**Product**
A self-balancing two-wheel hoverboard without a handlebar, 6.5 inch wheel class, for short trips and play on pavements.

**Who needs it**
- Children and adults who want a board they can carry indoors and ride after a short practice.
- We build 100,000 a year on our own lines with tooling made for it. Standard components may be bought in.

**Riding**
- The rider stands with feet side by side. The feet alone control speed and steering, including a turn on the spot.
- Payload 100 kg. Riders from 20 kg up must be recognised.
- Drive rating 600 W in total, on a 36 V supply.
- At least 11 km/h on level ground at 36 V, limited to below 15 km/h.
- Short ramps of 15 degrees with the full payload.
- At least 10 km on a charge on level pavement.

**Size and mass**
- At most 650 x 210 x 200 mm and 11 kg.
- Each foot's place at least 120 mm long and wide overall, and no more than 130 mm above the ground.
- Ground clearance at least 25 mm with the board level.

**Strength and safety**
- Kerbs and dips: three times the rider's weight, spread over both feet, without lasting deformation.
- Drive stops within 0.1 s of the feet leaving the board.
- No drive while the charger is plugged in.
- The outer housing round battery and electronics meets UL 94 V-0.

**Environment**
- Outdoors on dry and damp pavement, with spray from the wheels.

**Must fit**
- Our existing charger: 42 V, 2 A, three-pin GX12 plug for a 12 mm panel hole.

**Signals**
- Lamps to the front on both sides. Charge and state are visible to a standing rider.

# The design

**What the rider asks of wheels and structure**

I take the rider as 1000 N and the board as 10 kg. With a foot in the middle of each half, each wheel carries 500 N, and 1500 N over a kerb. Stepping on with one foot puts up to 1000 N on one pad.

With a rolling resistance of 3%, a 15 degree ramp asks 110 x 9.81 x (sin 15° + 0.03 x cos 15°) x 0.085 / 2 = 13.2 N m of each wheel. Steady riding needs far less, so peak torque is sized by the ramp and rated torque by the 600 W.

**Steering: a twisting waist or a rigid board**

A rigid board has one tilt, which can only say "faster" or "slower". Steering would need force sensors at each toe and heel, and their drift would steer the board. I split the board into two halves that twist about the wheel axis. Each half measures its own tilt and drives its own wheel. Equal tilt goes straight, unequal tilt turns, and opposite tilt spins on the spot.

The battery goes in the right half and the main board in the left. The pack is 54 mm deep and there are about 66 mm between deck and belly, so the two cannot be stacked.

**The frames carry, the shells cover**

Load-bearing plastic shells would save two pieces, but plastic creeps under the axle's clamp and the bolts lose their preload. A welded steel frame would need its bosses added one by one, and the two frames have 23 and 27 tapped holes. At this volume, die-cast A380 aluminium gives deck, girders, axle saddle and bosses in one piece. Only bores, faces and threads are machined.

The deck is 4 mm thick. Side walls, girders and cross beams lead the load from the saddle to the waist barrel. I estimate about 50 MPa under 1000 N, a third of the alloy's yield, still to be tested.

**The waist joint**

The wheel stands 260 mm from the waist and the foot about 152 mm, so the waist bends with 500 x 108 mm = 54 N m. A C45 steel tube, 30 mm outside and 22 mm inside, has a section modulus of 1880 mm³. That gives 29 MPa, or 86 MPa at three times the load.

A common ball bearing for this shaft is 55 mm across. Inside the shell's 60 mm neck it would leave under 3 mm of casting, so each barrel has a lined bush, 30 x 34 x 40 mm. Its edge pressure is 6 x 54,000 / (30 x 40²) = 7 MPa. Two snap rings hold the shaft. A 6 mm pin in a curved slot stops the twist at 15 degrees each way.

**A motor inside each wheel**

A small geared motor would be lighter, but its backlash lies just where a balancing drive reverses all the time. I choose direct drive: a bought stator 100 mm across and 25 mm long inside 30 magnets.

- Rated: 0.6 N m/A x 12 A = 7 N m; at 400 rpm (41.9 rad/s) that is about 300 W.
- Peak: 0.6 x 25 A = 15 N m, against 13.2 needed on the ramp.
- Speed: 400 rpm on a 170 mm tyre is 12.8 km/h.

The hub and cover are die cast and turned. The back ring that carries the magnets is turned from steel tube, because it must conduct their flux. A 6001 and a 6003 bearing share the wheel load almost equally, about 750 N each over a kerb, against a static rating of about 2400 N for the smaller.

An air tyre would ride softer, but only 23 mm is left between hub and tread, and a puncture ends the trip. The tyre is solid pressed rubber, trapped between hub and cover.

**An axle held from one side**

The frame holds the axle only inboard, 35 mm from the tyre's middle. At 1500 N that is 52.5 N m. The 16 mm C45 axle, with an 8 mm bore and a flat, has a modulus of about 330 mm³ there, so it sees 158 MPa, about half its yield.

A stamped 4 mm steel plate and four M8 bolts press on the flat. A dowel sets the axle lengthwise. The motor's leads leave through the bore.

**Knowing that someone stands there**

Each rubber pad covers a glass-filled nylon plate that rocks at its inner end. It pushes two rubber triggers down by 3 mm, and their flags enter light gates on the sensor board. Then the plate's ribs land on the frame, so the triggers never carry the rider. Metal switches would need contacts and sealing in a damp place.

The pad and triggers close off the air under the foot, so a 5 mm vent goes through the deck. I estimate that about 30 N cuts the beams. A 20 kg rider gives about 100 N a foot.

**Shells, lamps and other covers**

Shells are injection moulded in ABS V0, with walls mostly 2.8 mm thick, and painted. Lenses and waist windows are polycarbonate, of a clear grade rated V-0 at 1 mm. The sensor carriers are moulded ABS and the battery bracket ABS V0. Pads, triggers and socket cap are pressed rubber. A bulkhead in each shell keeps spray off the electronics, to 0.5 mm round the axle, and three slots drain each belly. The button and charge socket sit in a recess, so a board tipped back lands on its shell.

**Power and leads**

Ten cells in series match the 42 V charger, and two in parallel give 4.4 Ah, or 158 Wh. Both motors at peak and full speed would take at most (2 x 15 x 41.9 + 2 x 25² x 0.4) / 36 = 49 A. The pack gives 50 A for 10 s.

Twelve transistors are screwed to a stamped aluminium plate on the frame. Battery leads, the right motor's leads and the right sensor board's lead pass through the hollow waist shaft in a silicone sleeve. Button, charge and lamp leads have slack, so an opened bottom shell can lie beside the frame.

**Assembly and service**

Motors are built first. The shaft joins the frames, then the top shells go on with their pads. With the board upside down, triggers, motors, clamps, sensor boards, main board and battery all go in from below. The bottom shells close last, with nine screws each. Taking one off uncovers the sensor board and the battery or main board of that half.

**Check against the brief**

- Size: met, 584 x 189 x 179 mm.
- Mass: about 10 kg by estimate; to be weighed.
- Foot places: met, 134 x 139 mm overall, 116 mm up.
- Clearance: met, 32 mm unladen, which leaves 7 mm for the sag of frames and tyres.
- Payload 100 kg: sized for it; to be tested.
- 36 V and 600 W: met by the stators' rating, 2 x 300 W; whether the closed hubs shed the 12² x 0.4 = 58 W of copper heat in each is to be tested.
- Speed: met at 36 V, 12.8 km/h. Full peak torque is there only to about 355 rpm (11.4 km/h), so the controller lowers the limit as the pack runs down.
- Ramp: the torque is there with the weight shared evenly, 15 N m against 13.2; an uneven stance and the motors' warming are to be tested. Rated torque alone climbs about 7 degrees. The way down on a full pack is missed, for want of a brake resistor.
- Range: at a rolling resistance of 3% and 70% efficiency, 158 Wh gives about 12 km; to be tested.
- Three times the rider: missed locally. Axle and shaft hold, but a few sharp corners of the castings are estimated to yield from about 2.5 times. Their radii must grow until the stress there falls by a quarter, which moves yield to 2.5 / 0.75 = 3.3 times, to be worked out and then tested. The rest of the frames, at 3 x 50 = 150 MPa, is close to yield as well and is to be tested with them.
- Riders from 20 kg, and the 0.1 s stop: to be tested. The flags should leave the beams about 20 ms after the foot.
- No drive while charging: a charger in the socket cuts the gate drivers' supply by wire; to be tested, also with the charger off at the mains.
- V-0: the shells are of a V0 grade; painted shells, lenses and windows are to be tested. Plain polycarbonate usually reaches only V-2, so lenses and windows are of a grade rated V-0 at 1 mm, thinner than the windows' 1.45 mm; the model lists only PC so far, and must name that grade.
- Spray: to be tested; the shells are not sealed.
- Control by the feet, with a turn on the spot: each half has its own tilt sensor and drive for it; to be tested.
- Charger: met for plug and hole, with a three-pin GX12 socket for 42 V and 2 A in a 12.2 mm hole; how the charger uses its three pins must be asked of the buyer. Lamps: met, one at the front of each half. Indicators: they sit under the dark waist windows, in the rider's view; to be tested in sunlight.

There are three more weak spots. There is no friction or parking brake, so an empty board could roll away downhill; once both pads are clear, the controller brakes the wheels with the motors and then shorts their windings. That still lets it creep, and switched off it rolls freely, so the manual has it parked on the level. Whether the buyer needs a parking brake as well is still to be asked.

At full peak the battery has almost no current in reserve. So that it never cuts out under a rider, the controller tilts the rider back from 40 A on, or after 5 s above 30 A, until the pack gives no more than the 30 A that it can keep up. This costs speed on ramps: at 15 degrees with the full payload each motor takes 13.2 / 0.6 = 22 A, which leaves (30 x 36 - 2 x 22² x 0.4) / (2 x 13.2) = 26 rad/s, or about 8 km/h; to be tested.

There is no brake resistor, so on a full pack downhill the board beeps and tilts the rider back. That charges the pack further, and if its protection cuts out the rider falls, so a brake resistor must be added; its power, cooling and room are to be worked out. Neither the resistor nor the castings' larger radii are in the model that follows, and both hold up its release. Its notes on the controller also lack the shorted windings and the tilt-back by current, which must be added.

design.py (build123d, millimetres) builds the pieces and their assembly, and ends with product, the parts list, where each made piece names the folder of its shop programs. Its other words: bodies: what moves as one, the first standing still; joins: how the copies of a body hold; joints: a tree, each at 0 in the pose drawn; holds_by: the pair that keeps a setting, or hand, or load; stops: copies that meet at the end of a range; rolls: how it runs on the floor; cables: drawn only; order: each copy with the way it comes from, and how far; show: about six seconds of the product at work; along: threaded on before the wire is fixed; carries: the load of its use; yearly: how many are made in a year; spec: the ratings, loads, sizes and flows of such a product; drives: what moves each axis; balances: it walks, flies, swims or balances. Part 1 of 3:

FILE: design.py
"""Self-balancing two-wheel scooter, 6.5 inch class.

Each half is drawn about the middle of the waist: x runs out to its wheel, z = 0 is the axle line and the shells' seam.
The left half is the right one turned about z. Wheel pieces are drawn about their own z, which points outboard.
"""
import functools
import math
from bisect import bisect
from cmath import phase
from itertools import accumulate

from build123d import *


# ---- Axes and pose
TYRE_R = 85
WHEEL_X = 260  # middle of the tyre
TWIST = -3
TWIST_STOP = 15  # each way
STAR_TURN = -22
RIGHT, LEFT = -1, 1  # the side of y on which each half has its front
DRAFT = 1.5
RUN_OUT = 0.45  # a tap's drill goes this many diameters deeper

# ---- Shells
WALL = 2.8
DECK_Z = 26.5
HALF_WIDTH = 93
BELLY_DEPTH = 53
LEAN = math.tan(math.radians(2.5))  # draft at the seam
OVERRUN = 6  # the lofts run past the seam and are trimmed
# x, half width; top: height, width of the shoulder, fullness; belly: depth, fullness
ROWS = [
    (-10, 34, 33.2, 33, 2, 33, 2),
    (4, 33, 33, 33, 2, 33, 2),
    (18, 35.5, 32.3, 34, 2.03, 33, 2),
    (32, 41, 31, 34, 2.1, 34.5, 2.05),
    (46, 49.5, 29.4, 32, 2.2, 37.5, 2.1),
    (60, 59.5, 27.9, 29.5, 2.3, 41.5, 2.15),
    (74, 69, 26.9, 26.5, 2.45, 46, 2.2),
    (88, 78.5, DECK_Z, 24, 2.55, 49.8, 2.25),
    (102, 87, DECK_Z, 22, 2.65, 52.2, 2.3),
    (116, 91.5, DECK_Z, 21, 2.7, BELLY_DEPTH, 2.33),
    *[(x, HALF_WIDTH, DECK_Z, 21, 2.7, BELLY_DEPTH, 2.35) for x in range(130, 201, 14)],
]
STEP_X, STEP = (203, 204.5), 0.9  # the belly steps up a little toward the wheel
FLARE_X, FLARE = 270, 1.4  # and widens into the fender
FENDER = [(230.2, 20), (230.5, 45), (231, 68), (234.5, 84), (245, 92.6), (260, 94.3), (274.5, 92.8), (285, 84.5), (289, 70), (290, 54)]  # x, radius; 3 clear of the wheel at each side
CREASE = 5  # blend between deck and fender
ARCH_R = 63
SKIRT_X, SKIRT_DROP = 257, 4
HORN = [(230, -42), (233.5, -34), (236.8, -25.5), (238.6, -18), (240.8, -10.5), (244.5, -5.5), (250, -SKIRT_DROP)]  # x, z: the bottom shell's edge round the tyre
NECK_GAP = 0.6
LAP, LAP_HEIGHT, LAP_END = 1.3, 2, 248  # lap joint along the seam
BULKHEAD_X, AXLE_NOTCH = 227.3, 8.5  # keeps the tyre's spray out, to 0.5 round the axle
DRAIN_X, DRAIN_SIZE = (125, 137, 149), (6, 2.4)  # slots across the belly's lowest line; they also let the buzzer out
CLIP = 2.15  # depth in the wall to which bosses reach

# ---- Screws of the shells: (x, y) on one side
NECK_WELL, FENDER_WELL = (19, 26.5), (231, 86)
FRAME_WELLS = [(58, 47), (110, 80)]
BACK_WELL = (172, 82.5)
WELL_FLOOR, WELL_BOSS_Z = 2.5, -6
SMALL_WELL_D, WELL_D = 7.6, 9
NECK_CUP, SIDE_CUPS = (59, 34), [(122, 77.5), (199, 77.5)]
CUP_Z, CUP_FLOOR = 10, 2.5

# ---- Waist windows
WINDOW = [(5.6, 28.6), (15, 29), (25, 26), (36, 19), (45, 10), (48.5, 0)]
WINDOW_DEPTH = 1.5
HOOKS = [(18, -1, 29.5), (41, 1, 27.4)]  # x, the way the barb points, z of the root
HOOK_Z, HOOK_WIDTH, HOOK_THICK, BARB = 23.3, 6, 1.1, 0.4
INDICATOR_X, INDICATOR_Z, INDICATOR_SIZE, INDICATOR_PEG_Y = 29.5, 22.5, (13, 28, 1), 11

# ---- Foot pads
PAD_X, PAD_HALF_WIDTH, PAD_NOSE, PAD_CORNERS = (85, 219.5), 69.5, (122, 42), (30, 60, 10)
PAD_TOP, RIB_HEIGHT, RIB_CORNER = 29, 1.7, 1.2
RIB_ROOT, RIB_TIP = (95, 10.3, 4.6), (211, 19.3, 9.4)  # x, pitch, width
SHORT_RIBS = {-1: 138, 0: 143, 1: 138}  # where the three middle ribs begin
PAD_TRAVEL, PAD_PLATE_Z, ROCKER_X = 3, (23.8, 26), 98
PAD_WALL, MEMBRANE, PLATE_INSET, PAD_SQUEEZE = 1.5, 1.2, 9, 0.45
PAD_BEVEL = 64

# ---- Lamps
LAMP_X, LAMP_Z = (130, 202), (-6.5, -27.5)
LAMP_EARS, LAMP_EAR_Y, LAMP_EAR_Z = (122.5, 209.5), 79, -13
LAMP_BOARD_Y, LAMP_BOARD_SIZE, LAMP_POST = 79, (62, 17, 1.2), 28
LEAF_X, LEAF_Z, LEAF_GROOVE = (141, 192), (-14, -21.5), (1, 0.4)  # a small leaf drawn in the lens: its line's width and depth
LAMP_MID = (sum(LAMP_X) / 2, sum(LAMP_Z) / 2)

# ---- Button and charge socket, in the back of the left bottom shell
BUTTON_X, SOCKET_X, PANEL_Y, PANEL_Z, PANEL_THICK, PANEL_HOLE = 152, 130, 78.5, -16, 2.3, 12.2  # sunk, so that a board tipped back lands on its shell
SOCKET_FLANGE, TETHER, TETHER_D, TETHER_HOLE = 1.2, (9.5, -10), 2.2, 2.5  # the cap's tail, from the socket's middle

# ---- Frames and pivot
# Sized for about 50 MPa under a 1000 N rider, a third of the alloy's yield
FRAME_TOP, FRAME_FLOOR, FRAME_END = 20, 16, 225
FRAME_INSET, FRAME_WALL, END_WALL, RIM_DROP = 4, 4, 6, 4
NOSE_BEAM_X, TAIL_BEAM_X, BEAM_WIDTH, RIB_Z = 70.5, 172, (6, 5), 0.5  # cross beams before and behind battery and main board
GIRDER, GIRDER_WIDTH, GIRDER_DROP = [(48, 39.5), (NOSE_BEAM_X, 56.5), (96, 71.7)], (5.2, 4.6), 5  # then straight on, beside the battery
GIRDER_RISE, GUSSET_Y, GUSSET_DROP, NECK_WEB = (104, 129), 22.6, 14, (26, 3)  # the web's deep part: its start, its top
WEB_LAP = 4  # the web's corners run on into the side walls' flanges
GIRDER_FORK = [(88, 68), (101, 72), (99, 78.5), (88, 71.5)]  # solid metal where the girder leaves the side wall
FLANGE_X, FLANGE_R = (0.5, 13), 28.5
BARREL_R, BARREL_END, BULKHEAD_THICK = 20.5, 50, 4
SHAFT_D, SHAFT_BORE, SHAFT_PLAY = 30, 22, 0.04
BUSH_D, BUSH_LENGTH, BUSH_FIT, LEAD_IN = 34, 40, 0.01, 0.6  # pressed flush with the barrel's end, where the snap ring bears on both
RING_SEAT, RING_X, RING_THICK, RING_GROOVE = (19.2, 9), 50.1, 1.5, (28.6, 1.6)  # DIN 471 ring for a 30 shaft, with room to pass the shaft's end
SHAFT_END, SHAFT_CHAMFER = 54, 0.8
PIN_R, PIN_D, PIN_LENGTH, PIN_DEPTH, PIN_HOLE = 22.5, 6, 24, 16, (5.98, 17)
CABLE_WINDOW, CABLE_SLOT = (37, 27), (13, 8)  # for the indicator's lead and its plug
SADDLE_X, SADDLE_Z = 187, -6.3
DOWEL_X, DOWEL, DOWEL_PROUD, DOWEL_HOLE, DOWEL_SEAT = 191, (4, 8), 2.5, (3.98, 6), 4.1  # in the saddle: it sets the axle lengthwise, flat toward the plate
CLAMP_BOLTS = [(194, 15), (215, 15)]
CLAMP_SIZE, CLAMP_CORNER, CLAMP_HOLE, LOCK_WASHER = (40, 49, 4), 4, 9, (8.1, 14.8, 2)
CLAMP_X = (CLAMP_BOLTS[0][0] + CLAMP_BOLTS[1][0]) / 2
TRIGGER = (198, 44)
VENT_X, VENT_D = 180, 5  # through the deck, so that the air under the foot pad gets out and in
RETAINER_SCREW_R, RETAINER_D, RETAINER_THICK = 15.5, 38, 3
CARRIER_SCREWS = [(180, 72.5), (217, 72.5)]
BRACKET_SCREWS = [(138, 76), (160, 76)]
PLATE_SCREWS = [(158, 75), (102.5, 61.5)]
BOARD_POSTS = [(100, 15), (160, 29)]
STOCK = 0.5  # left on castings for machining

# ---- Sensor boards, battery and main board
FOOT_THICK, CARRIER_Z, SENSOR_Z, BEAM_HEIGHT = 2.5, -24, -27, 8.2
FLAG_D, GATE_LEGS, GATE_HOLE = 3, (2.54, 10), 0.8  # the lead pitches of the ITR9608, whose slot is 5 wide
SENSOR_SIZE, SENSOR_SCREWS = (46, 104, 1.6), [(180, 29), (216, 29)]
BATTERY_X, BATTERY_NOSE = (100, 168), 84
FOAM, FOAM_Y, FOAM_SEAT = (35, 10, 3), 45, 1  # two strips in shallow seats over the bracket, squeezed by a third
BATTERY_SECTION = [(67.5, FRAME_FLOOR + FOAM_SEAT - 2), (67.5, -20), (50, -39)]  # 10S2P of 18650 cells in rows of 7, 7 and 6
# The plugs of the battery half lie between barrel and pack, out of the belly: the XT60 taped to the pack's nose, the motor's in the rise of their leads
XT60, TAPE = (22, 15.6, 8), (20, 12, 2)
XT60_AT = (BATTERY_NOSE - TAPE[2] - XT60[2] / 2, 22, -10)
BELLY_LANE_Z, BULLET, HALL_PLUG, PLUG_RISE = -45, (5.5, 24), (16, 12, 5), 48
HALL_PLUG_AT = (77, -3, -27)
PHASE_PLUGS = {RIGHT: [(HALL_PLUG_AT[0], -25 + 6 * k, HALL_PLUG_AT[2]) for k in range(3)], LEFT: [(142, -7 - 7 * k, -38) for k in range(3)]}
PLATE_Z, PLATE_THICK, SHEET_THICK = 14, 3, 0.4
PLATE_OUTLINE, PLATE_CORNER = [(74, 44), (102, 69), (148, 69), (148, 80.5), (168, 80.5)], 1.8
SHEET_OUTLINE = [PLATE_OUTLINE[0], (97, 64.5), (97, 56.8), (107.3, 56.8), (107.3, 69), (168, 69)]
TAB_Z = PLATE_Z - PLATE_THICK - SHEET_THICK
TRANSISTORS = [(81.5, 42.6, 42), (90.5, 50.7, 42), *[(x, 63, 0) for x in (113, 128, 143, 158)]]  # screw, and the slant of the row
TRANSISTORS_XY = [(x, y) for x, y, _ in TRANSISTORS]
PLATE_HOLES, SHEET_HOLES = {4.5: PLATE_SCREWS, 8: BOARD_POSTS}, {3.2: TRANSISTORS_XY, 8: BOARD_POSTS}
LEG_REACH, LEG_PITCH, LEG_HOLE = 16.5, 2.54, 1.1  # TO-220: its legs are bent this far from the tab's hole
MAIN_Z, MAIN_THICK = 5.5, 1.6
MAIN_OUTLINE = [(77, 30), (107, 57), (168, 57)]
BATTERY_PADS = {"plus": (86, 4), "minus": (86, -4)}
PHASE_PADS = [(102, 28.5), (120.5, 40), (150.5, 40)]  # on +y for the far motor, on -y for the near one
MAIN_SOCKETS = {"near hall": (163.5, -17.5), "far hall": (163.5, -4.2), "far sensor": (163.5, 8), "near sensor": (163.5, 19.2), "button": (146, -20), "charge": (133, -20)}
SENSOR_SOCKETS = {"main": (181, 15), "lamp": (215, -14), "indicator": (215, 14)}
SOCKET_HEIGHT, CHARGE_SOCKET_HEIGHT = 6, 7  # JST PH, JST XH
LAMP_PADS, INDICATOR_PADS, HALL_PADS = (-7, 6), (4.6, 0), (46.3, -16.9)

# ---- Wheels: (radius, z) from the middle of the tyre
TYRE_HALF, CROWN_DROP, BEAD_Z, RIM_R, DRUM_R = 22, 5.6, 19, 66.5, 62
SHOULDER, SIDEWALL_RINGS = 7, (68.4, 71.8, 73.8)
GROOVES, GROOVE_WIDTH, GROOVE_DEPTH, NOTCHES = 56, 1.7, 1.4, (4, 12)
HUB_FACE_Z, HUB_FACE_R, HUB_CONE_R, HUB_FLANGE_Z, HUB_WALL = 32, 56.5, 62, 22.5, 4
STAR_R, STAR_ROOT, STAR_ARM, STAR_DEPTH = 51, 17.5, 31, 1.5
COVER_Z, COVER_BOSS, COVER_SCREW_R, COVER_SCREWS = -23, (24, 20, -28), 61, 6
COVER_THREAD, COVER_HOLE, COUNTERSINK, LOBE_D = (4, 0.7, 9.5), 4.5, 8.4, 8.2
INNER_BEARING, INNER_BEARING_Z = (17, 35, 10), -26.5  # 6003
OUTER_BEARING, OUTER_BEARING_Z = (12, 28, 8), 18  # 6001
WAVE_WASHER, END_FLOAT = (12.3, 16.5, 0.2), 0.4  # bore, outside, strip; its gap, between the axle's shoulder and the 6001
BACK_RING_R, BACK_RING_Z, RING_LIP = (53.5, 57), (-11, 17), 1  # the magnets stop on the lip
REGISTER_R, SPIGOT_Z = 57.5, -15  # the cover's register is wider than the ring's knurl, which passes it
MAGNETS, MAGNET_THICK, MAGNET_LENGTH, MAGNET_GAP, MAGNET_EDGE = 30, 2.9, 26, 0.06, 0.4  # they fill the ring edge to edge, and so space each other
SLOTS, STATOR_R, YOKE_R, STATOR_BORE, STACK, STATOR_Z, TOOTH, COIL_END = 27, 50, 36, 60, 25, 3, 4.6, 5
HALL_ANGLES, HALL_R, HALL_BOARD_R, HALL_SPAN, HALL_THICK = (-40, 0, 40), 49.1, (39, 52), 94, 1.2
HALL_LEG_PITCH = 1.27  # flat TO-92
HALL_Z = STATOR_Z - STACK / 2 - COIL_END
AXLE_D, AXLE_BORE, AXLE_FLAT, AXLE_END, AXLE_FLAT_END = 16, 8, 6.5, -74, -35
COLLAR_D, COLLAR_END, SPIDER_BORE, SPIDER_LENGTH = 20, -2, 17, 16
SPIDER_WEB_Z, SPIDER_SHOULDER = (3.5, 6.5), (31.5, 3.5)
WIRE_SLOT_Z, WIRE_SLOT_WIDTH, AXLE_BORE_END = (-16, -3), 8, -5.5
JOURNAL_PLAY, BEARING_FIT = 0.01, 0.01  # g6 under the standing inner rings; the turning outer rings go in with retaining compound, which holds when the warm alloy lets go
SPIDER_PRESS, STACK_PRESS, RING_PRESS = 0.05, 0.07, 0.08  # heat loosens the first and the last, so those seats are knurled
TYRE_STRETCH, TYRE_BEAD = 0.6, BEAD_Z + 0.3  # the tyre is stretched on, and squeezed between flange and cover


# ---- Places and small tools
def both(*places):
    """The places on both sides of the middle line."""
    return [(p[0], side * p[1], *(side * v for v in p[2:])) for p in places for side in (1, -1)]


def mirrored(half):
    """A closed outline from its half on +y."""
    return [*[(x, -y) for x, y in half], *half[::-1]]


def polar(radius, degrees, centre=(0, 0)):
    return centre[0] + radius * math.cos(math.radians(degrees)), centre[1] + radius * math.sin(math.radians(degrees))


def frame_wells(front):
    return [*both(*FRAME_WELLS), (BACK_WELL[0], -front * BACK_WELL[1])]


SHELL_WELLS = both(NECK_WELL, FENDER_WELL)
CUPS = both(NECK_CUP, *SIDE_CUPS)
RETAINER_ANGLES = (90, 210, 330)
RETAINER_SCREWS = both(*[polar(RETAINER_SCREW_R, a, TRIGGER) for a in RETAINER_ANGLES])
COVER_HOLES = [polar(COVER_SCREW_R, 360 * (k + 0.5) / COVER_SCREWS) for k in range(COVER_SCREWS)]


def block(x, y, z):
    """A box between limits; a single number stands for that much either side."""
    (x0, x1), (y0, y1), (z0, z1) = (sorted(v) if isinstance(v, tuple) else (-v, v) for v in (x, y, z))
    return Solid.make_box(x1 - x0, y1 - y0, z1 - z0, Plane((x0, y0, z0)))


def pins(places, d, tip, root, draft=DRAFT):
    """Round bosses or cored holes along z, d across at the tip and thicker toward the root."""
    length = abs(root - tip)
    planes = [Plane((p[0], p[1], tip), x_dir=(0.8, 0.6, 0), z_dir=(0, 0, root - tip)) for p in places]
    if not draft:
        return [Solid.make_cylinder(d / 2, length, plane) for plane in planes]
    return [Solid.make_cone(d / 2, d / 2 + length * math.tan(math.radians(draft)), length, plane) for plane in planes]


def drafted(sketch, root, tip, draft=DRAFT):
    """The sketch, drawn at its root, narrowing along z to its tip."""
    solids = [Solid.extrude_taper(face, (0, 0, abs(tip - root)), draft) for face in sketch.faces()]
    return [Pos(0, 0, root) * (s if tip > root else s.mirror(Plane.XY)) for s in solids]


def rib(a, b, width, root, tip, draft=DRAFT):
    """A round-ended rib from a to b."""
    with BuildSketch() as plan:
        SlotCenterPoint(((a[0] + b[0]) / 2, (a[1] + b[1]) / 2), b, width)
    return drafted(plan.sketch, root, tip, draft)[0]


def turned(profile):
    """A round body about z from (radius, z) corners."""
    return Solid.revolve(Face(Wire.make_polygon([(r, 0, z) for r, z in profile])), 360, Axis.Z)


def along_x(shape):
    """A body that was drawn about z, laid along the axle line; its +x then points down."""
    return Rot(0, 90, 0) * shape


def drilled(places, d, mouth, depth, core=None):
    """Blind holes upward from z = mouth: d wide to depth, then the tap drill's run-out and point."""
    r, tip = (core or d) / 2, depth + (RUN_OUT * d if core else 0)
    run_out = [(r, depth), (r, tip)] if core else []
    hole = turned([(0, -0.2), (d / 2, -0.2), (d / 2, depth), *run_out, (0, tip + r * math.tan(math.radians(20)))])
    return [Pos(p[0], p[1], mouth) * hole for p in places]


# ---- The sculpted skin: nets of points, one row a section
def along(points, run, s):
    k = min(max(bisect(run, s) - 1, 0), len(run) - 2)
    return points[k] + (points[k + 1] - points[k]) * ((s - run[k]) / (run[k + 1] - run[k]))


@functools.cache
def arch(width, height, shoulder, fullness, count=16):
    """Half a section from seam to crown as y + iz, with its points closer where it curves."""
    turns = [k * math.pi / 400 for k in range(200)]
    fine = [complex(width - shoulder + shoulder * math.cos(t) ** (2 / fullness), height * math.sin(t) ** (2 / fullness)) for t in turns]
    fine += [complex(fine[-1].real * (1 - k / 40), height) for k in range(1, 41)]
    steps = [b - a for a, b in zip(fine, fine[1:])]
    run = [0, *accumulate(abs(d) + 20 * abs(phase(d / e)) + 45 * abs(phase(1 + d / p)) for p, d, e in zip(fine, steps, [steps[0], *steps]))]
    return [along(fine, run, run[-1] * k / count) for k in range(count + 1)]


def section(half, up=1):
    """A whole row from its half of (x, y + iz): run on past the seam, and leaning in from there for draft."""
    half = [(half[0][0], half[0][1] - OVERRUN * 1j), *half]
    side = [(x, p.real * (1 - LEAN * p.imag / (1 + (p.imag / 20) ** 2) / abs(p)), up * p.imag) for x, p in half]
    return [Vector(p) for p in side] + [Vector(x, -y, z) for x, y, z in side[-2::-1]]


@functools.cache
def deck_net():
    rows = [*ROWS, *[(x, *ROWS[-1][1:]) for x in (214, 228)]]
    return [section([(x, p) for p in arch(*top)]) for x, *top, _, _ in rows]


@functools.cache
def top_net():
    """The deck runs on until it meets the fender, blends into it, and follows its profile round the wheel."""
    profile = Edge.make_spline([Vector(p) for p in FENDER])
    fine = [complex(p.X, p.Y) for p in profile.positions([k / 200 for k in range(201)])]
    run = [0, *accumulate(abs(b - a) for a, b in zip(fine, fine[1:]))]
    radii = [p.imag for p in fine]
    rising = radii[:radii.index(max(radii))]
    start, *top, _, _ = ROWS[-1]
    lines = []
    for p in arch(*top):
        foot = along(run, rising, abs(p))
        corner = along(fine, run, foot)
        a, b = corner - CREASE, along(fine, run, foot + CREASE)
        line = [complex(start + (a.real - start) * f, abs(p)) for f in (0.42, 0.72, 0.9)]
        line += [a * (1 - t) ** 2 + corner * 2 * t * (1 - t) + b * t * t for t in (0, 0.25, 0.5, 0.75, 1)]
        line += [along(fine, run, foot + CREASE + (run[-1] - foot - CREASE) * f) for f in (0.03, 0.075, *(0.13 + 0.87 * k / 16 for k in range(17)))]
        lines.append([(q.real, p * q.imag / abs(p)) for q in line])
    return [*deck_net()[:len(ROWS)], *[section(half) for half in zip(*lines)]]


def belly_row(x, width, depth, fullness):
    width += FLARE * max(x - STEP_X[1], 0) / (FLARE_X - STEP_X[1])
    return section([(x, p) for p in arch(width, depth, width, fullness)], up=-1)


@functools.cache
def belly_net():
    rows = [*ROWS, *[(x, *ROWS[-1][1:]) for x in range(ROWS[-1][0] + 14, FLARE_X + 1, 14)]]
    return [belly_row(x, w, depth, n) for x, w, _, _, _, depth, n in rows]


@functools.cache
def inset(net, depth):
    """The net moved into the wall by depth; its edges stand out a little so that cuts pass cleanly through."""
    rows, out = net(), []
    middle = len(rows[0]) // 2
    up = math.copysign(1, rows[0][middle].Z)
    for i, row in enumerate(rows if depth else []):
        before, after, new = rows[max(i - 1, 0)], rows[min(i + 1, len(rows) - 1)], []
        for j, p in enumerate(row):
            lengthwise = sum((d.normalized() for d in (after[j] - p, p - before[j]) if d.length), Vector())
            q = p + lengthwise.cross(row[min(j + 1, len(row) - 1)] - row[max(j - 1, 0)]).normalized() * depth * up
            new.append(Vector(q.X, q.Y, p.Z - up * depth / 4) if j in (0, len(row) - 1) else q)
        if i in (0, len(rows) - 1):
            x = new[middle].X if i and net is top_net else row[0].X + (depth if i else -depth) / 4
            new = [Vector(x, q.Y, q.Z) for q in new]
        out.append(new)
    return out or rows


def spline(row):
    """A fair quintic curve along the row; its control points stand out by as much as the curve falls short of them."""
    control = [row[0], *[b - (a - b * 2 + c) / 4 for a, b, c in zip(row, row[1:], row[2:])], row[-1]]
    return Edge.make_bspline(control, [0] * 6 + list(range(3, len(row) - 3)) + [len(row) - 1] * 6, 5)


def rim(row):
    return Wire([spline(row), Edge.make_line(row[-1], row[0])])


def lofted(rows):
    """A short net gets a row between each two, which keeps its loft from rippling."""
    if len(rows) < 30:
        run_out = lambda a, b, c: [p * 3 - q * 3 + r for p, q, r in zip(a, b, c)]
        more = [run_out(*rows[:3]), *rows, run_out(*rows[:-4:-1])]
        between = [[((b + c) * 9 - a - d) / 16 for a, b, c, d in zip(*more[k:k + 4])] for k in range(len(rows) - 1)]
        rows = [row for pair in zip(rows, between) for row in pair] + rows[-1:]
    return Solid.make_loft([rim(row) for row in rows])


@functools.cache
def skin(net, depth=0):
    """The solid inside the net, or inside its wall at that depth."""
    return lofted(inset(net, depth))


def stepped_belly():
    _, width, _, _, _, depth, fullness = ROWS[-1]
    edge = belly_row(STEP_X[0], width, depth, fullness)
    band = [rim(belly_row(x, width, depth - STEP, fullness)) for x in (STEP_X[1], FLARE_X - 2)]
    return lofted([*belly_net()[:len(ROWS) - 1], edge]).fuse(Solid.make_loft([rim(edge), *band], ruled=True))


@functools.cache
def outside(net, depth):
    """All that lies outside that depth of the wall, on the skin's side of the seam."""
    up = math.copysign(1, net()[0][len(net()[0]) // 2].Z)
    return block((-20, 300), 120, (-3 * up, 110 * up)).cut(skin(net, depth))


@functools.cache
def seam_plan(depth):
    """The outline of the seam, that deep in the wall."""
    with BuildSketch() as plan:
        with BuildLine():
            side = [(row[1].X, row[1].Y) for row in inset(belly_net, depth)]
            near, far = Spline(side), Spline([(x, -y) for x, y in side])
            Line(near @ 0, far @ 0)
            Line(near @ 1, far @ 1)
        make_face()
    return plan.face()


def neck_cut(up):
    """The gap between the halves, with the chamfer on each shell's lip."""
    r = ROWS[1][1]
    return along_x(Rot(0, 0, 90 - 90 * up) * turned([(0, -14), (0, NECK_GAP), (r - 1, NECK_GAP), (r + 2, NECK_GAP + 3), (r + 2, -14)]))


# ---- Top shell, window and foot pad
def pad_outline(grow=0.0):
    with BuildSketch() as outline:
        Polygon(*mirrored([(PAD_X[0], PAD_NOSE[1]), (PAD_NOSE[0], PAD_HALF_WIDTH), (PAD_X[1], PAD_HALF_WIDTH)]), align=None)
        for x, radius in zip((PAD_X[0], PAD_NOSE[0], PAD_X[1]), PAD_CORNERS):
            fillet(outline.vertices().filter_by_position(Axis.X, x - 0.1, x + 0.1), radius)
        if grow:
            offset(amount=grow)
    return outline.sketch


def window_prism(shrink=0.0):
    with BuildPart() as prism:
        with BuildSketch(Plane.XY.offset(5)):
            with BuildLine():
                side = [(x + shrink * (1 if k == 0 else -k / 5), y - shrink * (y > 0)) for k, (x, y) in enumerate(WINDOW)]
                edge = Spline([*side, *[(x, -y) for x, y in side[-2::-1]]])
                Line(edge @ 1, edge @ 0)
            make_face()
        extrude(amount=35)
    return prism.part


def wheel_arch():
    with BuildPart() as opening:
        with BuildSketch(Plane.YZ.offset(WHEEL_X + 10)):
            with BuildLine():
                y, z = polar(ARCH_R, 9)
                ThreePointArc((y, z), (0, ARCH_R), (-y, z))
                for side in (1, -1):
                    flare = TangentArc((side * y, z), (side * (ARCH_R + 13), -SKIRT_DROP - 0.5), tangent=(side * z, -y))
                    Line(flare @ 1, (0, -2 * OVERRUN))
            make_face()
        extrude(amount=40)
    return opening.part


def top_openings():
    """What passes through the top shell: the pad's opening, the indicator's slit and the slots for the window's hooks."""
    with BuildPart() as openings:
        with BuildSketch(Plane.XY.offset(DECK_Z - WALL - 1)):
            add(pad_outline(0.2))
        extrude(amount=WALL + 3)
        add(rib((INDICATOR_X, -5), (INDICATOR_X, 5), 8, 35, INDICATOR_Z + 2, 2))
        for x, way, root in HOOKS:
            with BuildSketch(Plane.XZ):
                back = -HOOK_THICK - BARB - 0.3
                corners = [(0.05, HOOK_Z - 1), (0.05, root - 1), (BARB + 0.2, root - 0.2), (BARB + 0.3, 35), (back - 0.2, 35), (back, HOOK_Z - 1)]
                Polygon(*[(x + way * u, z) for u, z in corners][::way], align=None)
            extrude(amount=HOOK_WIDTH / 2 + 0.3, both=True)
    return openings.part


def top_bosses():
    """All that stands inside the top shell."""
    with BuildPart() as inside:
        # bosses for the frame's and the bottom shell's screws, and the wall of the wheel well
        add(pins(CUPS, 7, CUP_Z, 32, 0.7))
        add(pins(SHELL_WELLS, 7, 0, 32, 0.7))
        add([rib((x, y), (x, y + math.copysign(9, y)), 2.4, 32, 0, 0.7) for x, y in SHELL_WELLS])
        add(rib((BULKHEAD_X, -HALF_WIDTH), (BULKHEAD_X, HALF_WIDTH), 2.4, 32, 0, 0.7))
        add(axle_notch(), mode=Mode.SUBTRACT)
        # collars for the hooks, and pegs for the indicator board
        add([rib((x - way, -2.6), (x - way, 2.6), 6, 34, HOOK_Z, 1) for x, way, _ in HOOKS])
        pegs = both((INDICATOR_X, INDICATOR_PEG_Y))
        add(pins(pegs, 3.6, INDICATOR_Z + INDICATOR_SIZE[2], 34) + pins(pegs, 1.8, INDICATOR_Z - 0.2, INDICATOR_Z + 2, 1))
        add(outside(top_net, CLIP), mode=Mode.SUBTRACT)
        add(pins(CUPS, 2.7, CUP_Z + 12, CUP_Z - 1, 0.5) + pins(both(NECK_WELL), 2.7, 12, -1, 0.5) + pins(both(FENDER_WELL), 2.7, 17, -1, 0.5), mode=Mode.SUBTRACT)
    return inside.part


def axle_notch():
    return along_x(pins([(0, 0)], 2 * AXLE_NOTCH, BULKHEAD_X - 3, BULKHEAD_X + 3, 0)[0])


def top_form():
    """The top shell's outside, as a solid."""
    with BuildPart() as recess:
        add(window_prism())
        add(skin(top_net, WINDOW_DEPTH), mode=Mode.SUBTRACT)
    with BuildPart() as form:
        add(skin(top_net))
        add([*recess.solids(), neck_cut(1)], mode=Mode.SUBTRACT)
    return form.part


def top_rebate():
    with BuildPart() as rebate:
        extrude(seam_plan(LAP), amount=LAP_HEIGHT + 0.2, both=True)
        extrude(seam_plan(WALL + 0.3), amount=2 * LAP_HEIGHT, both=True, mode=Mode.SUBTRACT)
        add(block((LAP_END + 1, 300), 100, 10), mode=Mode.SUBTRACT)
    return rebate.part


def below_top_shell():
    """All that lies under the seam and under the fender's skirt."""
    with BuildPart() as below:
        with BuildSketch(Plane.XZ):
            Polygon((-60, 0), (-60, -60), (350, -60), (350, -SKIRT_DROP), (SKIRT_X + 0.2, -SKIRT_DROP), (SKIRT_X, 0), align=None)
        extrude(amount=150, both=True)
    return below.part


def make_top_shell():
    with BuildPart() as shell:
        add(top_form())
        add(skin(top_net, WALL), mode=Mode.SUBTRACT)
        add(top_bosses())
        for cut in (below_top_shell(), wheel_arch(), top_rebate(), top_openings()):
            add(cut, mode=Mode.SUBTRACT)
    return shell.part


def make_waist_window():
    with BuildPart() as hooks:
        for x, way, root in HOOKS:
            with BuildSketch(Plane.XZ):
                corners = [(BARB + 0.1, 36), (BARB, root), (0, root), (0, HOOK_Z - 0.15), (BARB, HOOK_Z - 0.15), (BARB, HOOK_Z - 0.7), (-0.4, HOOK_Z - 2.3), (-HOOK_THICK + 0.1, HOOK_Z - 2.3), (-HOOK_THICK - 0.15, 36)]
                Polygon(*[(x + way * u, z) for u, z in corners][::-way], align=None)
            extrude(amount=HOOK_WIDTH / 2, both=True)
        add(skin(top_net, WINDOW_DEPTH / 2), mode=Mode.INTERSECT)
    with BuildPart() as window:
        add(window_prism(0.2))
        add(skin(top_net), mode=Mode.INTERSECT)
        add(skin(top_net, WINDOW_DEPTH - 0.05), mode=Mode.SUBTRACT)
        add(hooks.part)
        with BuildSketch(Plane.XZ):  # its steep edges are blunted underneath
            Polygon((0, 0), (0, 14.3), (10, 14.3), (15, 16.3), (21, 20.1), (22, 0), align=None)
        extrude(amount=40, both=True, mode=Mode.SUBTRACT)
    return window.part


def make_foot_pad():
    with BuildSketch() as ribs:
        for k in range(-4, 5):
            def edge(x, side):
                f = (x - RIB_ROOT[0]) / (RIB_TIP[0] - RIB_ROOT[0])
                return x, sum(w * (k * pitch + side * width / 2) for w, (_, pitch, width) in ((1 - f, RIB_ROOT), (f, RIB_TIP)))
            start = SHORT_RIBS.get(k, RIB_ROOT[0] - 1)
            Polygon(edge(start, -1), edge(PAD_X[1], -1), edge(PAD_X[1], 1), edge(start, 1), align=None)
        add(pad_outline(-7), mode=Mode.INTERSECT)
        offset(amount=-RIB_CORNER)
        offset(amount=RIB_CORNER)  # which rounds their corners
    with BuildPart() as pad:
        # the flange is squeezed between top shell and frame
        add(drafted(pad_outline(2.5), FRAME_TOP, DECK_Z - WALL + PAD_SQUEEZE))
        extrude(Pos(0, 0, FRAME_TOP + 1) * pad_outline(), amount=DECK_Z - FRAME_TOP - 0.8)
        add(drafted(pad_outline(), DECK_Z + 0.2, PAD_TOP, PAD_BEVEL))
        extrude(Pos(0, 0, PAD_TOP) * ribs.sketch, amount=RIB_HEIGHT)
        # a thin membrane all round the plate lets a child's foot sink it
        add(drafted(pad_outline(-PAD_WALL), FRAME_TOP, PAD_PLATE_Z[1]), mode=Mode.SUBTRACT)
        add(drafted(pad_outline(-PAD_WALL - 0.3), PAD_PLATE_Z[1], PAD_TOP - MEMBRANE, PAD_BEVEL), mode=Mode.SUBTRACT)
        add(drafted(pad_outline(0.2 - PLATE_INSET), PAD_TOP - MEMBRANE / 2, PAD_PLATE_Z[1]))
    return pad.part


def make_pad_plate():
    """Rocks on the rib at its inner end; a foot sinks its plungers into the triggers until its ribs lie on the frame."""
    (under, top), heel = PAD_PLATE_Z, ROCKER_X + 2
    with BuildPart() as plate:
        add(drafted(pad_outline(-PLATE_INSET), under, top))
        add([rib((x, -y), (x, y), 1.8, under, FRAME_TOP) for x, y in ((ROCKER_X, 33), (118, 50), (140, 57), (165, 57), (185, 57), (207, 56))])
        add([rib((ROCKER_X, y), (207, y), 1.6, under, FRAME_TOP) for y in range(-30, 31, 12)])
        with BuildSketch(Plane.XZ):  # the ribs slope, so that all land together
            Polygon((heel, FRAME_TOP), (heel, FRAME_TOP - 1), (PAD_X[1], FRAME_TOP - 1), (PAD_X[1], FRAME_TOP + PAD_TRAVEL * (PAD_X[1] - heel) / (TRIGGER[0] - heel)), align=None)
        extrude(amount=PAD_HALF_WIDTH, both=True, mode=Mode.SUBTRACT)
        add(pins(both(TRIGGER), 10, 0, under))
        add(pins(both(TRIGGER), 6, 2, top), mode=Mode.SUBTRACT)
    return plate.part


# ---- Bottom shells and lamps
def lamp_outline(grow=0.0):
    """A leaf: pointed at its upper inner and lower outer corners, round at the other two."""
    (x0, x1), (z0, z1) = LAMP_X, LAMP_Z
    with BuildSketch() as outline:
        Polygon((x0, z0 - 1), (x0 + 7, z1), (x1, z1), (x1 - 5, z0 + 0.5), align=None)
        fillet(outline.vertices().sort_by(Axis.X)[1:3], 15)
        if grow:
            offset(amount=grow)
    return outline.sketch


def lens_leaf():
    """The groove that repeats the lens's outline in its middle."""
    (x0, x1), (z0, z1), (width, depth) = LEAF_X, LEAF_Z, LEAF_GROOVE

    def leaf(grow):
        with BuildSketch() as outline:
            with BuildLine():
                for a, b, way in (((x0, z0), (x1, z1), 1), ((x1, z1), (x0, z0), -1)):
                    edge = Line(a, (b[0] - 14 * way, a[1]))
                    TangentArc(edge @ 1, b, tangent=(way, 0))
            make_face()
            offset(amount=grow)
        return outline.sketch
    with BuildPart() as groove:
        add(sideways(drafted(leaf(width + 0.3), 92, 78, 1), RIGHT))
        add(sideways(drafted(leaf(0.3), 78, 92, 1), RIGHT), mode=Mode.SUBTRACT)
        add(belly_bar(depth), mode=Mode.SUBTRACT)
    return groove.part


def sideways(solids, side):
    """Solids drawn with y up and z outward, stood against the shell's side."""
    return [s if side < 0 else s.mirror(Plane.XZ) for s in (Rot(90, 0, 0) * s for s in solids)]


def lamp_opening(front):
    return sideways(drafted(lamp_outline(0.6), 100, 77, 0.7), front)[0]


def panel_outline(reach, bottom, splay):
    """Round over button and socket, and open downward, where the belly falls away."""
    with BuildSketch() as outline:
        Polygon((SOCKET_X - reach, PANEL_Z + reach), (SOCKET_X - reach - splay, bottom), (BUTTON_X + reach + splay, bottom), (BUTTON_X + reach, PANEL_Z + reach), align=None)
        fillet(outline.vertices().group_by(Axis.Y)[-1], reach - 1)
    return outline.sketch


def panel_opening(front):
    """The recess, and the holes for button, socket and the cap's tail."""
    with BuildPart() as opening:
        add(drafted(panel_outline(9.3, -38, 0), 100, PANEL_Y, 1))
        add(pins([(SOCKET_X, PANEL_Z), (BUTTON_X, PANEL_Z)], PANEL_HOLE, PANEL_Y - PANEL_THICK - 1, PANEL_Y + 1, 0.5))
        add(pins([(SOCKET_X + TETHER[0], PANEL_Z + TETHER[1])], TETHER_HOLE, PANEL_Y - PANEL_THICK - 1, PANEL_Y + 1, 0.5))
    return sideways(opening.solids(), -front)[0]


def bottom_profile():
    """The side view to which the bottom shell is trimmed."""
    with BuildPart() as profile:
        with BuildSketch(Plane.XZ):
            with BuildLine():
                horn = Spline(HORN)
                Polyline(horn @ 1, (SKIRT_X - 0.3, -SKIRT_DROP + 0.3), (SKIRT_X - 0.1, 0), (LAP_END, 0), (LAP_END, LAP_HEIGHT), (-20, LAP_HEIGHT), (-20, -60), (HORN[0][0] - 0.7, -60), horn @ 0)
            make_face()
        extrude(amount=100, both=True)
    return profile.part


def bottom_wells(front):
    with BuildPart() as wells:
        add(pins(SHELL_WELLS, SMALL_WELL_D, -WELL_FLOOR, -45, 0.7) + pins(frame_wells(front), WELL_D, WELL_BOSS_Z - WELL_FLOOR, -45, 0.7))
        add(pins(SHELL_WELLS, 3.9, 0, -4, 0) + pins(frame_wells(front), 4.5, WELL_BOSS_Z, WELL_BOSS_Z - 4, 0))
    return wells.part


def drains():
    length, width = DRAIN_SIZE
    return [rib((x, -length / 2), (x, length / 2), width, -3 - BELLY_DEPTH, WALL + 2 - BELLY_DEPTH) for x in DRAIN_X]


def bottom_bosses(front):
    """All that stands inside a bottom shell."""
    ears = [(x, front * LAMP_EAR_Y) for x in LAMP_EARS]
    with BuildPart() as inside:
        add(pins(SHELL_WELLS, SMALL_WELL_D + 3, 0, -50, 0.7) + pins(frame_wells(front), WELL_D + 3.4, WELL_BOSS_Z, -50, 0.7))
        add([rib((x, y), (x, y + math.copysign(12, y)), 7, -50, 0, 0.7) for x, y in SHELL_WELLS])
        add([rib((x, y), (x - 5 * (x < 150), y + math.copysign(12, y)), 7, -50, WELL_BOSS_Z, 0.7) for x, y in frame_wells(front)])
        add(rib((BULKHEAD_X, -HALF_WIDTH), (BULKHEAD_X, HALF_WIDTH), 2.8, -55, 0, 0.6))
        add(axle_notch(), mode=Mode.SUBTRACT)
        add(pins(ears, 6, LAMP_EAR_Z, -45, 0.7))
        if front == LEFT:
            extrude(Pos(0, -front * (PANEL_Y - PANEL_THICK), 0) * (Plane.XZ * panel_outline(11.3, -40, 0.5)), amount=20, dir=(0, -front, 0))
        add(outside(belly_net, CLIP), mode=Mode.SUBTRACT)
        add(pins(ears, 2.25, LAMP_EAR_Z - 10, LAMP_EAR_Z + 1, 0.5), mode=Mode.SUBTRACT)
    return inside.part


def bottom_rebate():
    with BuildPart() as rebate:
        add(block((-20, 280), 120, (0, 10)))
        extrude(seam_plan(LAP + 0.2), amount=12, both=True, mode=Mode.SUBTRACT)
    return rebate.part


def bottom_shell(front):
    with BuildPart() as shell:
        add(stepped_belly())
        add(skin(belly_net, WALL), mode=Mode.SUBTRACT)
        add(bottom_bosses(front))
        add(bottom_rebate(), mode=Mode.SUBTRACT)
        add(bottom_profile(), mode=Mode.INTERSECT)
        add([neck_cut(-1), *bottom_wells(front).solids(), *drains(), lamp_opening(front)], mode=Mode.SUBTRACT)
        if front == LEFT:
            add(panel_opening(front), mode=Mode.SUBTRACT)
    return shell.part


def make_right_bottom_shell():
    return bottom_shell(RIGHT)


def make_left_bottom_shell():
    return bottom_shell(LEFT)


def belly_bar(depth):
    """The belly's even section behind the lamp, that deep in the wall."""
    row = [Vector(LAMP_EARS[0] - 20, p.Y, p.Z) for p in inset(belly_net, depth)[len(ROWS) - 3]]
    return Solid.extrude(Face(rim(row)), (LAMP_EARS[1] - LAMP_EARS[0] + 40, 0, 0))


def ear_relief(front):
    """The inner ear is cut back where the shell narrows."""
    return block((LAMP_EARS[0] - 20, LAMP_EARS[0] + 4.5), (front * 95, front * 85.8), (LAMP_EAR_Z - 1, LAMP_EAR_Z + 3))


@functools.cache
def make_right_lamp_lens():
    with BuildPart() as back:  # flange behind the shell
        add(sideways(drafted(lamp_outline(2), 70, 100, 0.7), RIGHT))
        add(belly_bar(WALL + 0.3), mode=Mode.INTERSECT)
    with BuildPart() as hollow:
        add(sideways(drafted(lamp_outline(-1.2), 70, 100, 0.7), RIGHT))
        add(belly_bar(2), mode=Mode.INTERSECT)
    with BuildPart() as fittings:  # slotted ears for two screws, and two posts for the board
        for x, way, reach in zip(LAMP_EARS, (1, -1), (9.3, 12.6)):
            with BuildSketch() as ear:
                Polygon(*[(x + way * u, LAMP_EAR_Z + v) for u, v in ((-3.6, 0), (reach, 0), (reach, 2.2), (-3.6, 2.2))][::way], align=None)
            add(sideways(drafted(ear.sketch, 87.3, LAMP_EAR_Y - 3, 0.5), RIGHT))
            add(rib((x, -LAMP_EAR_Y), (x, -70), 3.2, LAMP_EAR_Z + 3, LAMP_EAR_Z - 1, 0.1), mode=Mode.SUBTRACT)
        add(ear_relief(RIGHT), mode=Mode.SUBTRACT)
        add(sideways(pins([(LAMP_MID[0] + side * LAMP_POST, LAMP_MID[1]) for side in (1, -1)], 3, LAMP_BOARD_Y, 89, 1), RIGHT))
    with BuildPart() as lens:
        add(sideways(drafted(lamp_outline(0.3), 70, 100, 0.7), RIGHT))
        add(belly_bar(0), mode=Mode.INTERSECT)
        add(back.part)
        add(hollow.part, mode=Mode.SUBTRACT)
        add(belly_bar(WALL + 2.1), mode=Mode.SUBTRACT)
        add(fittings.part)
        add(lens_leaf(), mode=Mode.SUBTRACT)
    return lens.part


def make_left_lamp_lens():
    with BuildPart() as lens:
        add(make_right_lamp_lens())
        mirror(about=Plane.XZ, mode=Mode.REPLACE)
    return lens.part


# ---- Frames and pivot
def kidney(middle, span, radius, width, depth):
    """A curved pocket in the flange, cast by the slide; middle is measured from straight down."""
    with BuildSketch() as plan:
        SlotArc(Edge.make_circle(radius, start_angle=middle - span / 2, end_angle=middle + span / 2), width)
    return along_x(drafted(plan.sketch, FLANGE_X[0] - 1, FLANGE_X[0] + depth)[0])


def frame_rims():
    """The tray's side walls run on below the parting, from bulkhead to saddle: they are its tension flanges."""
    def band(z, shrink):
        walls = [[row[1] for row in inset(deck_net, depth)[4:-1]] for depth in (FRAME_INSET + shrink, FRAME_INSET + FRAME_WALL - shrink)]
        ends = lambda k, n: shrink * ((k == 0) - (k == n - 1))
        outer, inner = (Edge.make_spline([Vector(p.X + ends(k, len(wall)), p.Y, z) for k, p in enumerate(wall)]) for wall in walls)
        return Wire([outer, Edge.make_line(outer @ 1, inner @ 1), inner, Edge.make_line(inner @ 0, outer @ 0)])
    flange = Solid.make_loft([band(0.3, 0.25), band(-RIM_DROP, 0.4)], ruled=True)
    return [flange, flange.mirror(Plane.XZ)]


def frame_ribs(front, root):
    """A girder inside each side wall, cross beams before and behind battery and main board, and ties that lead the saddle's load out to them."""
    (nose, tail), (deep, shallow), (_, bend, corner) = BEAM_WIDTH, GIRDER_WIDTH, GIRDER
    lane, (inner, outer) = corner[1], CLAMP_BOLTS
    # beside the main board the girder turns out into the side wall, short of the heat plate's ears
    run = [(CARRIER_SCREWS[0][0], lane)] if front == RIGHT else [(SIDE_CUPS[0][0] + 4, lane), (PLATE_OUTLINE[2][0] + 1, FRAME_WELLS[1][1] + 6)]
    lugs = [polar(RETAINER_SCREW_R, a, TRIGGER) for a in RETAINER_ANGLES]
    with BuildPart() as half:
        add([rib(a, b, deep, root, -GIRDER_DROP, 1) for a, b in zip(GIRDER, GIRDER[1:])])
        add([rib(a, b, shallow, root, -GIRDER_DROP, 1) for a, b in zip([corner, *run], run)])
        with BuildSketch(mode=Mode.PRIVATE) as fork:
            Polygon(*GIRDER_FORK, align=None)
        add(drafted(fork.sketch, root, -RIM_DROP - 0.5, 1))
        with BuildSketch(Plane.XZ):
            Polygon((GIRDER_RISE[0], -GIRDER_DROP - 0.5), (FRAME_END, -GIRDER_DROP - 0.5), (FRAME_END, RIB_Z + 0.3), (GIRDER_RISE[1], RIB_Z + 0.3), align=None)
        extrude(amount=HALF_WIDTH, both=True, mode=Mode.SUBTRACT)
        add(rib((TAIL_BEAM_X, 12), (TAIL_BEAM_X, HALF_WIDTH), tail + 0.4, root, RIB_Z))
        add([rib(a, b, 4.4, root, RIB_Z + 0.1) for a, b in (((TAIL_BEAM_X, 12.4), (inner[0], 12.4)), (inner, polar(11.5, -100, TRIGGER)), (outer, lugs[2]), (lugs[0], CARRIER_SCREWS[1]))])
    beams = [rib((NOSE_BEAM_X, -bend[1]), (NOSE_BEAM_X, bend[1]), nose, root, -1, 1), rib((TAIL_BEAM_X, -14), (TAIL_BEAM_X, 14), tail - 0.4, root, 5)]
    return [*beams, *half.solids(), *[s.mirror(Plane.XZ) for s in half.solids()]]


def neck_web():
    """Carries the side walls' pull on to the barrel."""
    def plan(z, shrink):
        start, end = NECK_WEB[0] + shrink, BARREL_END - 1
        edge = [(x, width - FRAME_INSET - 1.3 - shrink) for x, width, *_ in ROWS[3:5]]
        lap = [(end + WEB_LAP, edge[1][1] + 4.4), (end + WEB_LAP, edge[1][1]), (end, GIRDER[0][1])]
        return Wire.make_polygon([(x, y, z) for x, y in mirrored([(start, edge[0][1] - 3.5), *edge, *lap])])
    return Solid.make_loft([plan(0.3, 0), plan(-RIM_DROP - 0.5, 0.3)], ruled=True)

@functools.cache
def frame_casting(front):
    """The die casting, with its stock."""
    root = FRAME_FLOOR + 1.5
    tray_start, back = BARREL_END - BULKHEAD_THICK, BARREL_END + 0.6
    with BuildPart() as room:
        with BuildSketch(mode=Mode.PRIVATE) as plan:
            with Locations((back, 0)):
                Rectangle(FRAME_END - END_WALL - back, 220, align=(Align.MIN, Align.CENTER))
        add(drafted(plan.sketch, -1, FRAME_FLOOR, 1))
        add(skin(deck_net, FRAME_INSET + FRAME_WALL), mode=Mode.INTERSECT)
    with BuildPart() as envelope:
        with BuildSketch(mode=Mode.PRIVATE) as plan:
            with Locations((tray_start, 0)):
                Rectangle(FRAME_END - tray_start, 220, align=(Align.MIN, Align.CENTER))
        add(drafted(plan.sketch, 0, FRAME_TOP))
        add(block((FLANGE_X[1] - 3, tray_start + 2), 60, (0, NECK_WEB[1])))
        add(skin(deck_net, FRAME_INSET), mode=Mode.INTERSECT)
    with BuildPart() as bosses:
        add(pins(frame_wells(front), 7.6, WELL_BOSS_Z, root))
        add([rib((x, y), (x - 4 * (x < 150), y + math.copysign(9, y)), 4, root, 0.5) for x, y in frame_wells(front)])
        add(pins(both(*CARRIER_SCREWS), 7.6, 0, root))
        add(pins(both(NECK_CUP), 12.6, CUP_Z - CUP_FLOOR, root))
        add([rib((x, y), (x, y + math.copysign(12, y)), 13, root, CUP_Z - CUP_FLOOR) for x, y in both(*SIDE_CUPS)])
        add(frame_ribs(front, root))
        if front == RIGHT:
            add(pins(both(*BRACKET_SCREWS), 7.6, 0, root))
        else:
            add(pins(both(*PLATE_SCREWS), 9, PLATE_Z, root) + pins(both(*BOARD_POSTS), 6, MAIN_Z, root))
        add(outside(deck_net, FRAME_INSET + FRAME_WALL / 2).cut(block((-30, 310), 130, (-9, 0.3))), mode=Mode.SUBTRACT)
    with BuildPart() as barrel:
        face = FLANGE_X[0] - STOCK
        add(along_x(Rot(0, 0, 180) * turned([(0, face), (FLANGE_R, face), (FLANGE_R, FLANGE_X[1] - 1), (BARREL_R + 1, FLANGE_X[1]), (BARREL_R, FLANGE_X[1] + 1), (BARREL_R, tray_start - 1),
                                             (BARREL_R + 2, tray_start + 1), (BARREL_R + 2, BARREL_END + 11), (BARREL_R - 1, BARREL_END + 15), (0, BARREL_END + 15)])))
        add(block((BARREL_END - 0.5, 80), 30, (-30, root)), mode=Mode.SUBTRACT)
        add([rib((FLANGE_X[1] - 3, y), (tray_start + 1, y), 3, -10, z) for y, z in ((0, -25), (11.5, -22.5), (-11.5, -22.5))])
        if front == LEFT:
            with BuildSketch(Plane.YZ.offset(FLANGE_X[1] - 2)):  # boss for the stop pin
                with Locations((0, -PIN_R + 0.4)):
                    Circle(5.5)
                Polygon((-5.45, -PIN_R - 0.2), (5.45, -PIN_R - 0.2), (6, -15), (-6, -15), align=None)
            extrude(amount=PIN_DEPTH - 4)
        with BuildSketch(mode=Mode.PRIVATE) as plan:
            with Locations((tray_start, 0)):
                Rectangle(back - tray_start, 90, align=(Align.MIN, Align.CENTER))
        with BuildPart(mode=Mode.ADD):
            add(drafted(plan.sketch, 0, -30, 1))
            with BuildSketch(Plane.YZ.offset(tray_start - 1)):
                Circle(26.5)
                Polygon((-42, 0), (-17, -20.3), (17, -20.3), (42, 0), align=None)
            extrude(amount=8, mode=Mode.INTERSECT)
        with BuildPart(mode=Mode.ADD):  # gussets carry the bending from the barrel into the tray
            add([rib((BARREL_END - 1, y), (NOSE_BEAM_X + 3, y), 5.4, root, -GUSSET_DROP - 2) for y in (GUSSET_Y, -GUSSET_Y)])
            with BuildSketch(Plane.XZ):
                Polygon((tray_start + 1, root), (tray_start + 1, -GUSSET_DROP), (BARREL_END + 3, -GUSSET_DROP), (NOSE_BEAM_X + 1, -0.5), (NOSE_BEAM_X + 1, root), align=None)
            extrude(amount=30, both=True, mode=Mode.INTERSECT)
        add(neck_web())
    with BuildPart() as saddle:
        with BuildSketch(mode=Mode.PRIVATE) as plan:
            with Locations((SADDLE_X - 0.6, 0)):
                RectangleRounded(FRAME_END - SADDLE_X - 0.6, 25, 2, align=(Align.MIN, Align.CENTER))
        add(drafted(plan.sketch, root, SADDLE_Z - STOCK))
        add(pins(both(*CLAMP_BOLTS), 13.4, SADDLE_Z - STOCK, root))
        add(pins(both(TRIGGER), 25, 0, root) + pins(RETAINER_SCREWS, 6.6, 0, root))
    with BuildPart() as frame:
        add(envelope.part)
        add(room.part, mode=Mode.SUBTRACT)
        add([*bosses.solids(), *barrel.solids(), *saddle.solids()])
        add(frame_rims())
        add(frame_top_cores(), mode=Mode.SUBTRACT)
        if front == RIGHT:
            with BuildSketch(mode=Mode.PRIVATE) as seats, Locations(both((sum(BRACKET_X) / 2, FOAM_Y))):
                RectangleRounded(FOAM[0] + 2, FOAM[1] + 2, 1.5)
            add(drafted(seats.sketch, FRAME_FLOOR - 0.5, FRAME_FLOOR + FOAM_SEAT, 10), mode=Mode.SUBTRACT)
        add(frame_slide_cores(front), mode=Mode.SUBTRACT)
        add(pins(both(*CLAMP_BOLTS), 5, SADDLE_Z + 19, SADDLE_Z - 1), mode=Mode.SUBTRACT)
        add(saddle_core(), mode=Mode.SUBTRACT)
    return frame.part


def saddle_core():
    """The axle's seat as the lower die forms it."""
    with BuildPart() as core:
        with BuildSketch(Plane.YZ.offset(SADDLE_X - 3)):
            with BuildLine():
                r = AXLE_D / 2 - STOCK
                seat = CenterArc((0, 0), r, 3, 174)
                Polyline(seat @ 1, (-r - 0.5, -9), (r + 0.5, -9), seat @ 0)
            make_face()
        extrude(amount=60)
    return core.part


def frame_top_cores():
    """What the upper die forms: cups for the top shell's bosses, the trigger wells, the pad's vent, the saddle's core and the cable windows."""
    with BuildPart() as cores:
        add(pins(both(NECK_CUP), 8, CUP_Z, FRAME_TOP + 2, 2))
        add([rib((x, y), (x, y + math.copysign(14, y)), 8.6, FRAME_TOP + 2, CUP_Z, 2) for x, y in both(*SIDE_CUPS)])
        add(pins(CUPS, 4, CUP_Z - CUP_FLOOR, CUP_Z + 1, 2))
        add(pins(both(TRIGGER), 18, 0, FRAME_TOP + 2, 2))
        add(pins([(VENT_X, 0)], VENT_D, FRAME_FLOOR, FRAME_TOP + 2, 5))
        for start, end, width, floor in ((DOWEL_X - 3.2, DOWEL_X + 14, 14, AXLE_D / 2 + DOWEL_HOLE[1]), (DOWEL_X + 4, FRAME_END - END_WALL + 0.3, 15, 11.5)):
            with BuildSketch(mode=Mode.PRIVATE) as pocket, Locations(((start + end) / 2, 0)):
                RectangleRounded(end - start, width, 3.5)
            add(drafted(pocket.sketch, FRAME_TOP + 2, floor, 3))
        add([rib((x, y), (x, y + math.copysign(10, y)), 8.6, 5, 0, 2) for x, y in both(NECK_WELL)])
        run = (CABLE_SLOT[0] - CABLE_SLOT[1]) / 2
        add([rib((x - run, y), (x + run, y), CABLE_SLOT[1] + 0.6, 5, -RIM_DROP - 0.5, 2) for x, y in both(CABLE_WINDOW)])
    return cores.part


def frame_slide_cores(front):
    """What the slide forms: the barrel's bore, the pockets in the flange, and the stop pin's slot or pilot hole."""
    with BuildPart() as cores:
        add(along_x(pins([(0, 0)], BUSH_D - 2.6, BARREL_END + 2, FLANGE_X[0] - 1, 1)[0]))
        pockets = [*[(a, 38) for a in (120, 180, 240)], *[(side * 60, 38) if front == RIGHT else (side * 52.5, 53) for side in (1, -1)]]
        add([kidney(a, span, PIN_R + 0.3, 4.6, 9) for a, span in pockets])
        if front == RIGHT:
            add(kidney(0, 2 * TWIST_STOP - 1.4, PIN_R, PIN_D + 1, PIN_LENGTH - PIN_DEPTH + 1))
        else:
            add(along_x(pins([(PIN_R, 0)], PIN_D - 1.9, PIN_DEPTH - 2, FLANGE_X[0] - 1, 2)[0]))
    return cores.part


def frame_taps(front):
    """Tapped holes from below: thread, pitch, places, mouth, depth."""
    taps = [(8, 1.25, both(*CLAMP_BOLTS), SADDLE_Z, 17), (4, 0.7, frame_wells(front), WELL_BOSS_Z, 9), (4, 0.7, both(*CARRIER_SCREWS), 0, 9), (3, 0.5, RETAINER_SCREWS, 0, 6.5)]
    if front == RIGHT:
        return [*taps, (4, 0.7, both(*BRACKET_SCREWS), 0, 9)]
    return [*taps, (4, 0.7, both(*PLATE_SCREWS), PLATE_Z, FRAME_TOP - PLATE_Z + 1.5), (3, 0.5, both(*BOARD_POSTS), MAIN_Z, 6)]


def frame(front):
    with BuildPart() as part:
        add(frame_casting(front))
        # flange face, bush seat with its lead-in, and the seat of the snap ring
        r = (BUSH_D - BUSH_FIT) / 2
        add(along_x(turned([(0, -2), (FLANGE_R + 1, -2), (FLANGE_R + 1, FLANGE_X[0]), (r + LEAD_IN, FLANGE_X[0]), (r, FLANGE_X[0] + LEAD_IN), (r, BARREL_END),
                            (RING_SEAT[0], BARREL_END), (RING_SEAT[0], BARREL_END + RING_SEAT[1]), (0, BARREL_END + RING_SEAT[1])])), mode=Mode.SUBTRACT)
        if front == LEFT:
            add([along_x(hole) for hole in drilled([(PIN_R, 0)], PIN_HOLE[0], FLANGE_X[0], PIN_HOLE[1])], mode=Mode.SUBTRACT)
        # saddle for the axle
        with BuildSketch(Plane.YZ.offset(SADDLE_X - 3)):
            Circle(AXLE_D / 2)
            Rectangle(AXLE_D, 10, align=(Align.CENTER, Align.MAX))
            with Locations((0, SADDLE_Z)):
                Rectangle(CLAMP_SIZE[1], 3, align=(Align.CENTER, Align.MAX))
        extrude(amount=50, mode=Mode.SUBTRACT)
        add(pins([(DOWEL_X, 0)], DOWEL_HOLE[0], 0, AXLE_D / 2 + DOWEL_HOLE[1] + 1, 0), mode=Mode.SUBTRACT)
        add([hole for d, pitch, places, mouth, depth in frame_taps(front) for hole in drilled(places, d, mouth, depth, d - pitch)], mode=Mode.SUBTRACT)
    return part.part


def make_battery_frame():
    return frame(RIGHT)


def make_controller_frame():
    return frame(LEFT)


def make_pivot_shaft():
    r, bore, (groove_d, groove_width) = (SHAFT_D - SHAFT_PLAY) / 2, SHAFT_BORE / 2, RING_GROOVE
    with BuildPart() as shaft:
        with BuildSketch(Plane.XZ):
            half = [(bore, SHAFT_END - 1), (bore + 1, SHAFT_END), (r - SHAFT_CHAMFER, SHAFT_END), (r, SHAFT_END - SHAFT_CHAMFER), (r, RING_X + groove_width - 0.05),
                    (groove_d / 2, RING_X + groove_width - 0.05), (groove_d / 2, RING_X - 0.05), (r, RING_X - 0.05)]
            Polygon(*half[::-1], *[(x, -z) for x, z in half], align=None)
        revolve(axis=Axis.Z)
    return shaft.part


def make_clamp_plate():
    with BuildPart() as plate:
        with BuildSketch():
            RectangleRounded(*CLAMP_SIZE[:2], CLAMP_CORNER)
            with Locations([(x - CLAMP_X, y) for x, y in both(*CLAMP_BOLTS)]):
                Circle(CLAMP_HOLE / 2, mode=Mode.SUBTRACT)
        extrude(amount=CLAMP_SIZE[2])
    return plate.part


# ---- Foot switches, carriers and brackets
def make_foot_trigger():
    """A rolling rubber spring: the plunger stands on its middle, and its round flag, which fits the gate however it is turned, cuts the beam at half travel."""
    with BuildPart() as trigger:
        add(turned([(0, 0), (4, 0), (4.1, -3.2), (5, -4.2), (7.2, -4.2), (8.3, -3.1), (8.6, 0), (11.8, 0), (11.8, -1.5), (9.3, -1.5), (9.1, -3.5), (7.6, -5), (4.6, -5), (3.6, -6), (0, -6)]))
        add(pins([(0, 0)], FLAG_D, SENSOR_Z + BEAM_HEIGHT + PAD_TRAVEL / 2, -5, 1))
    return trigger.part
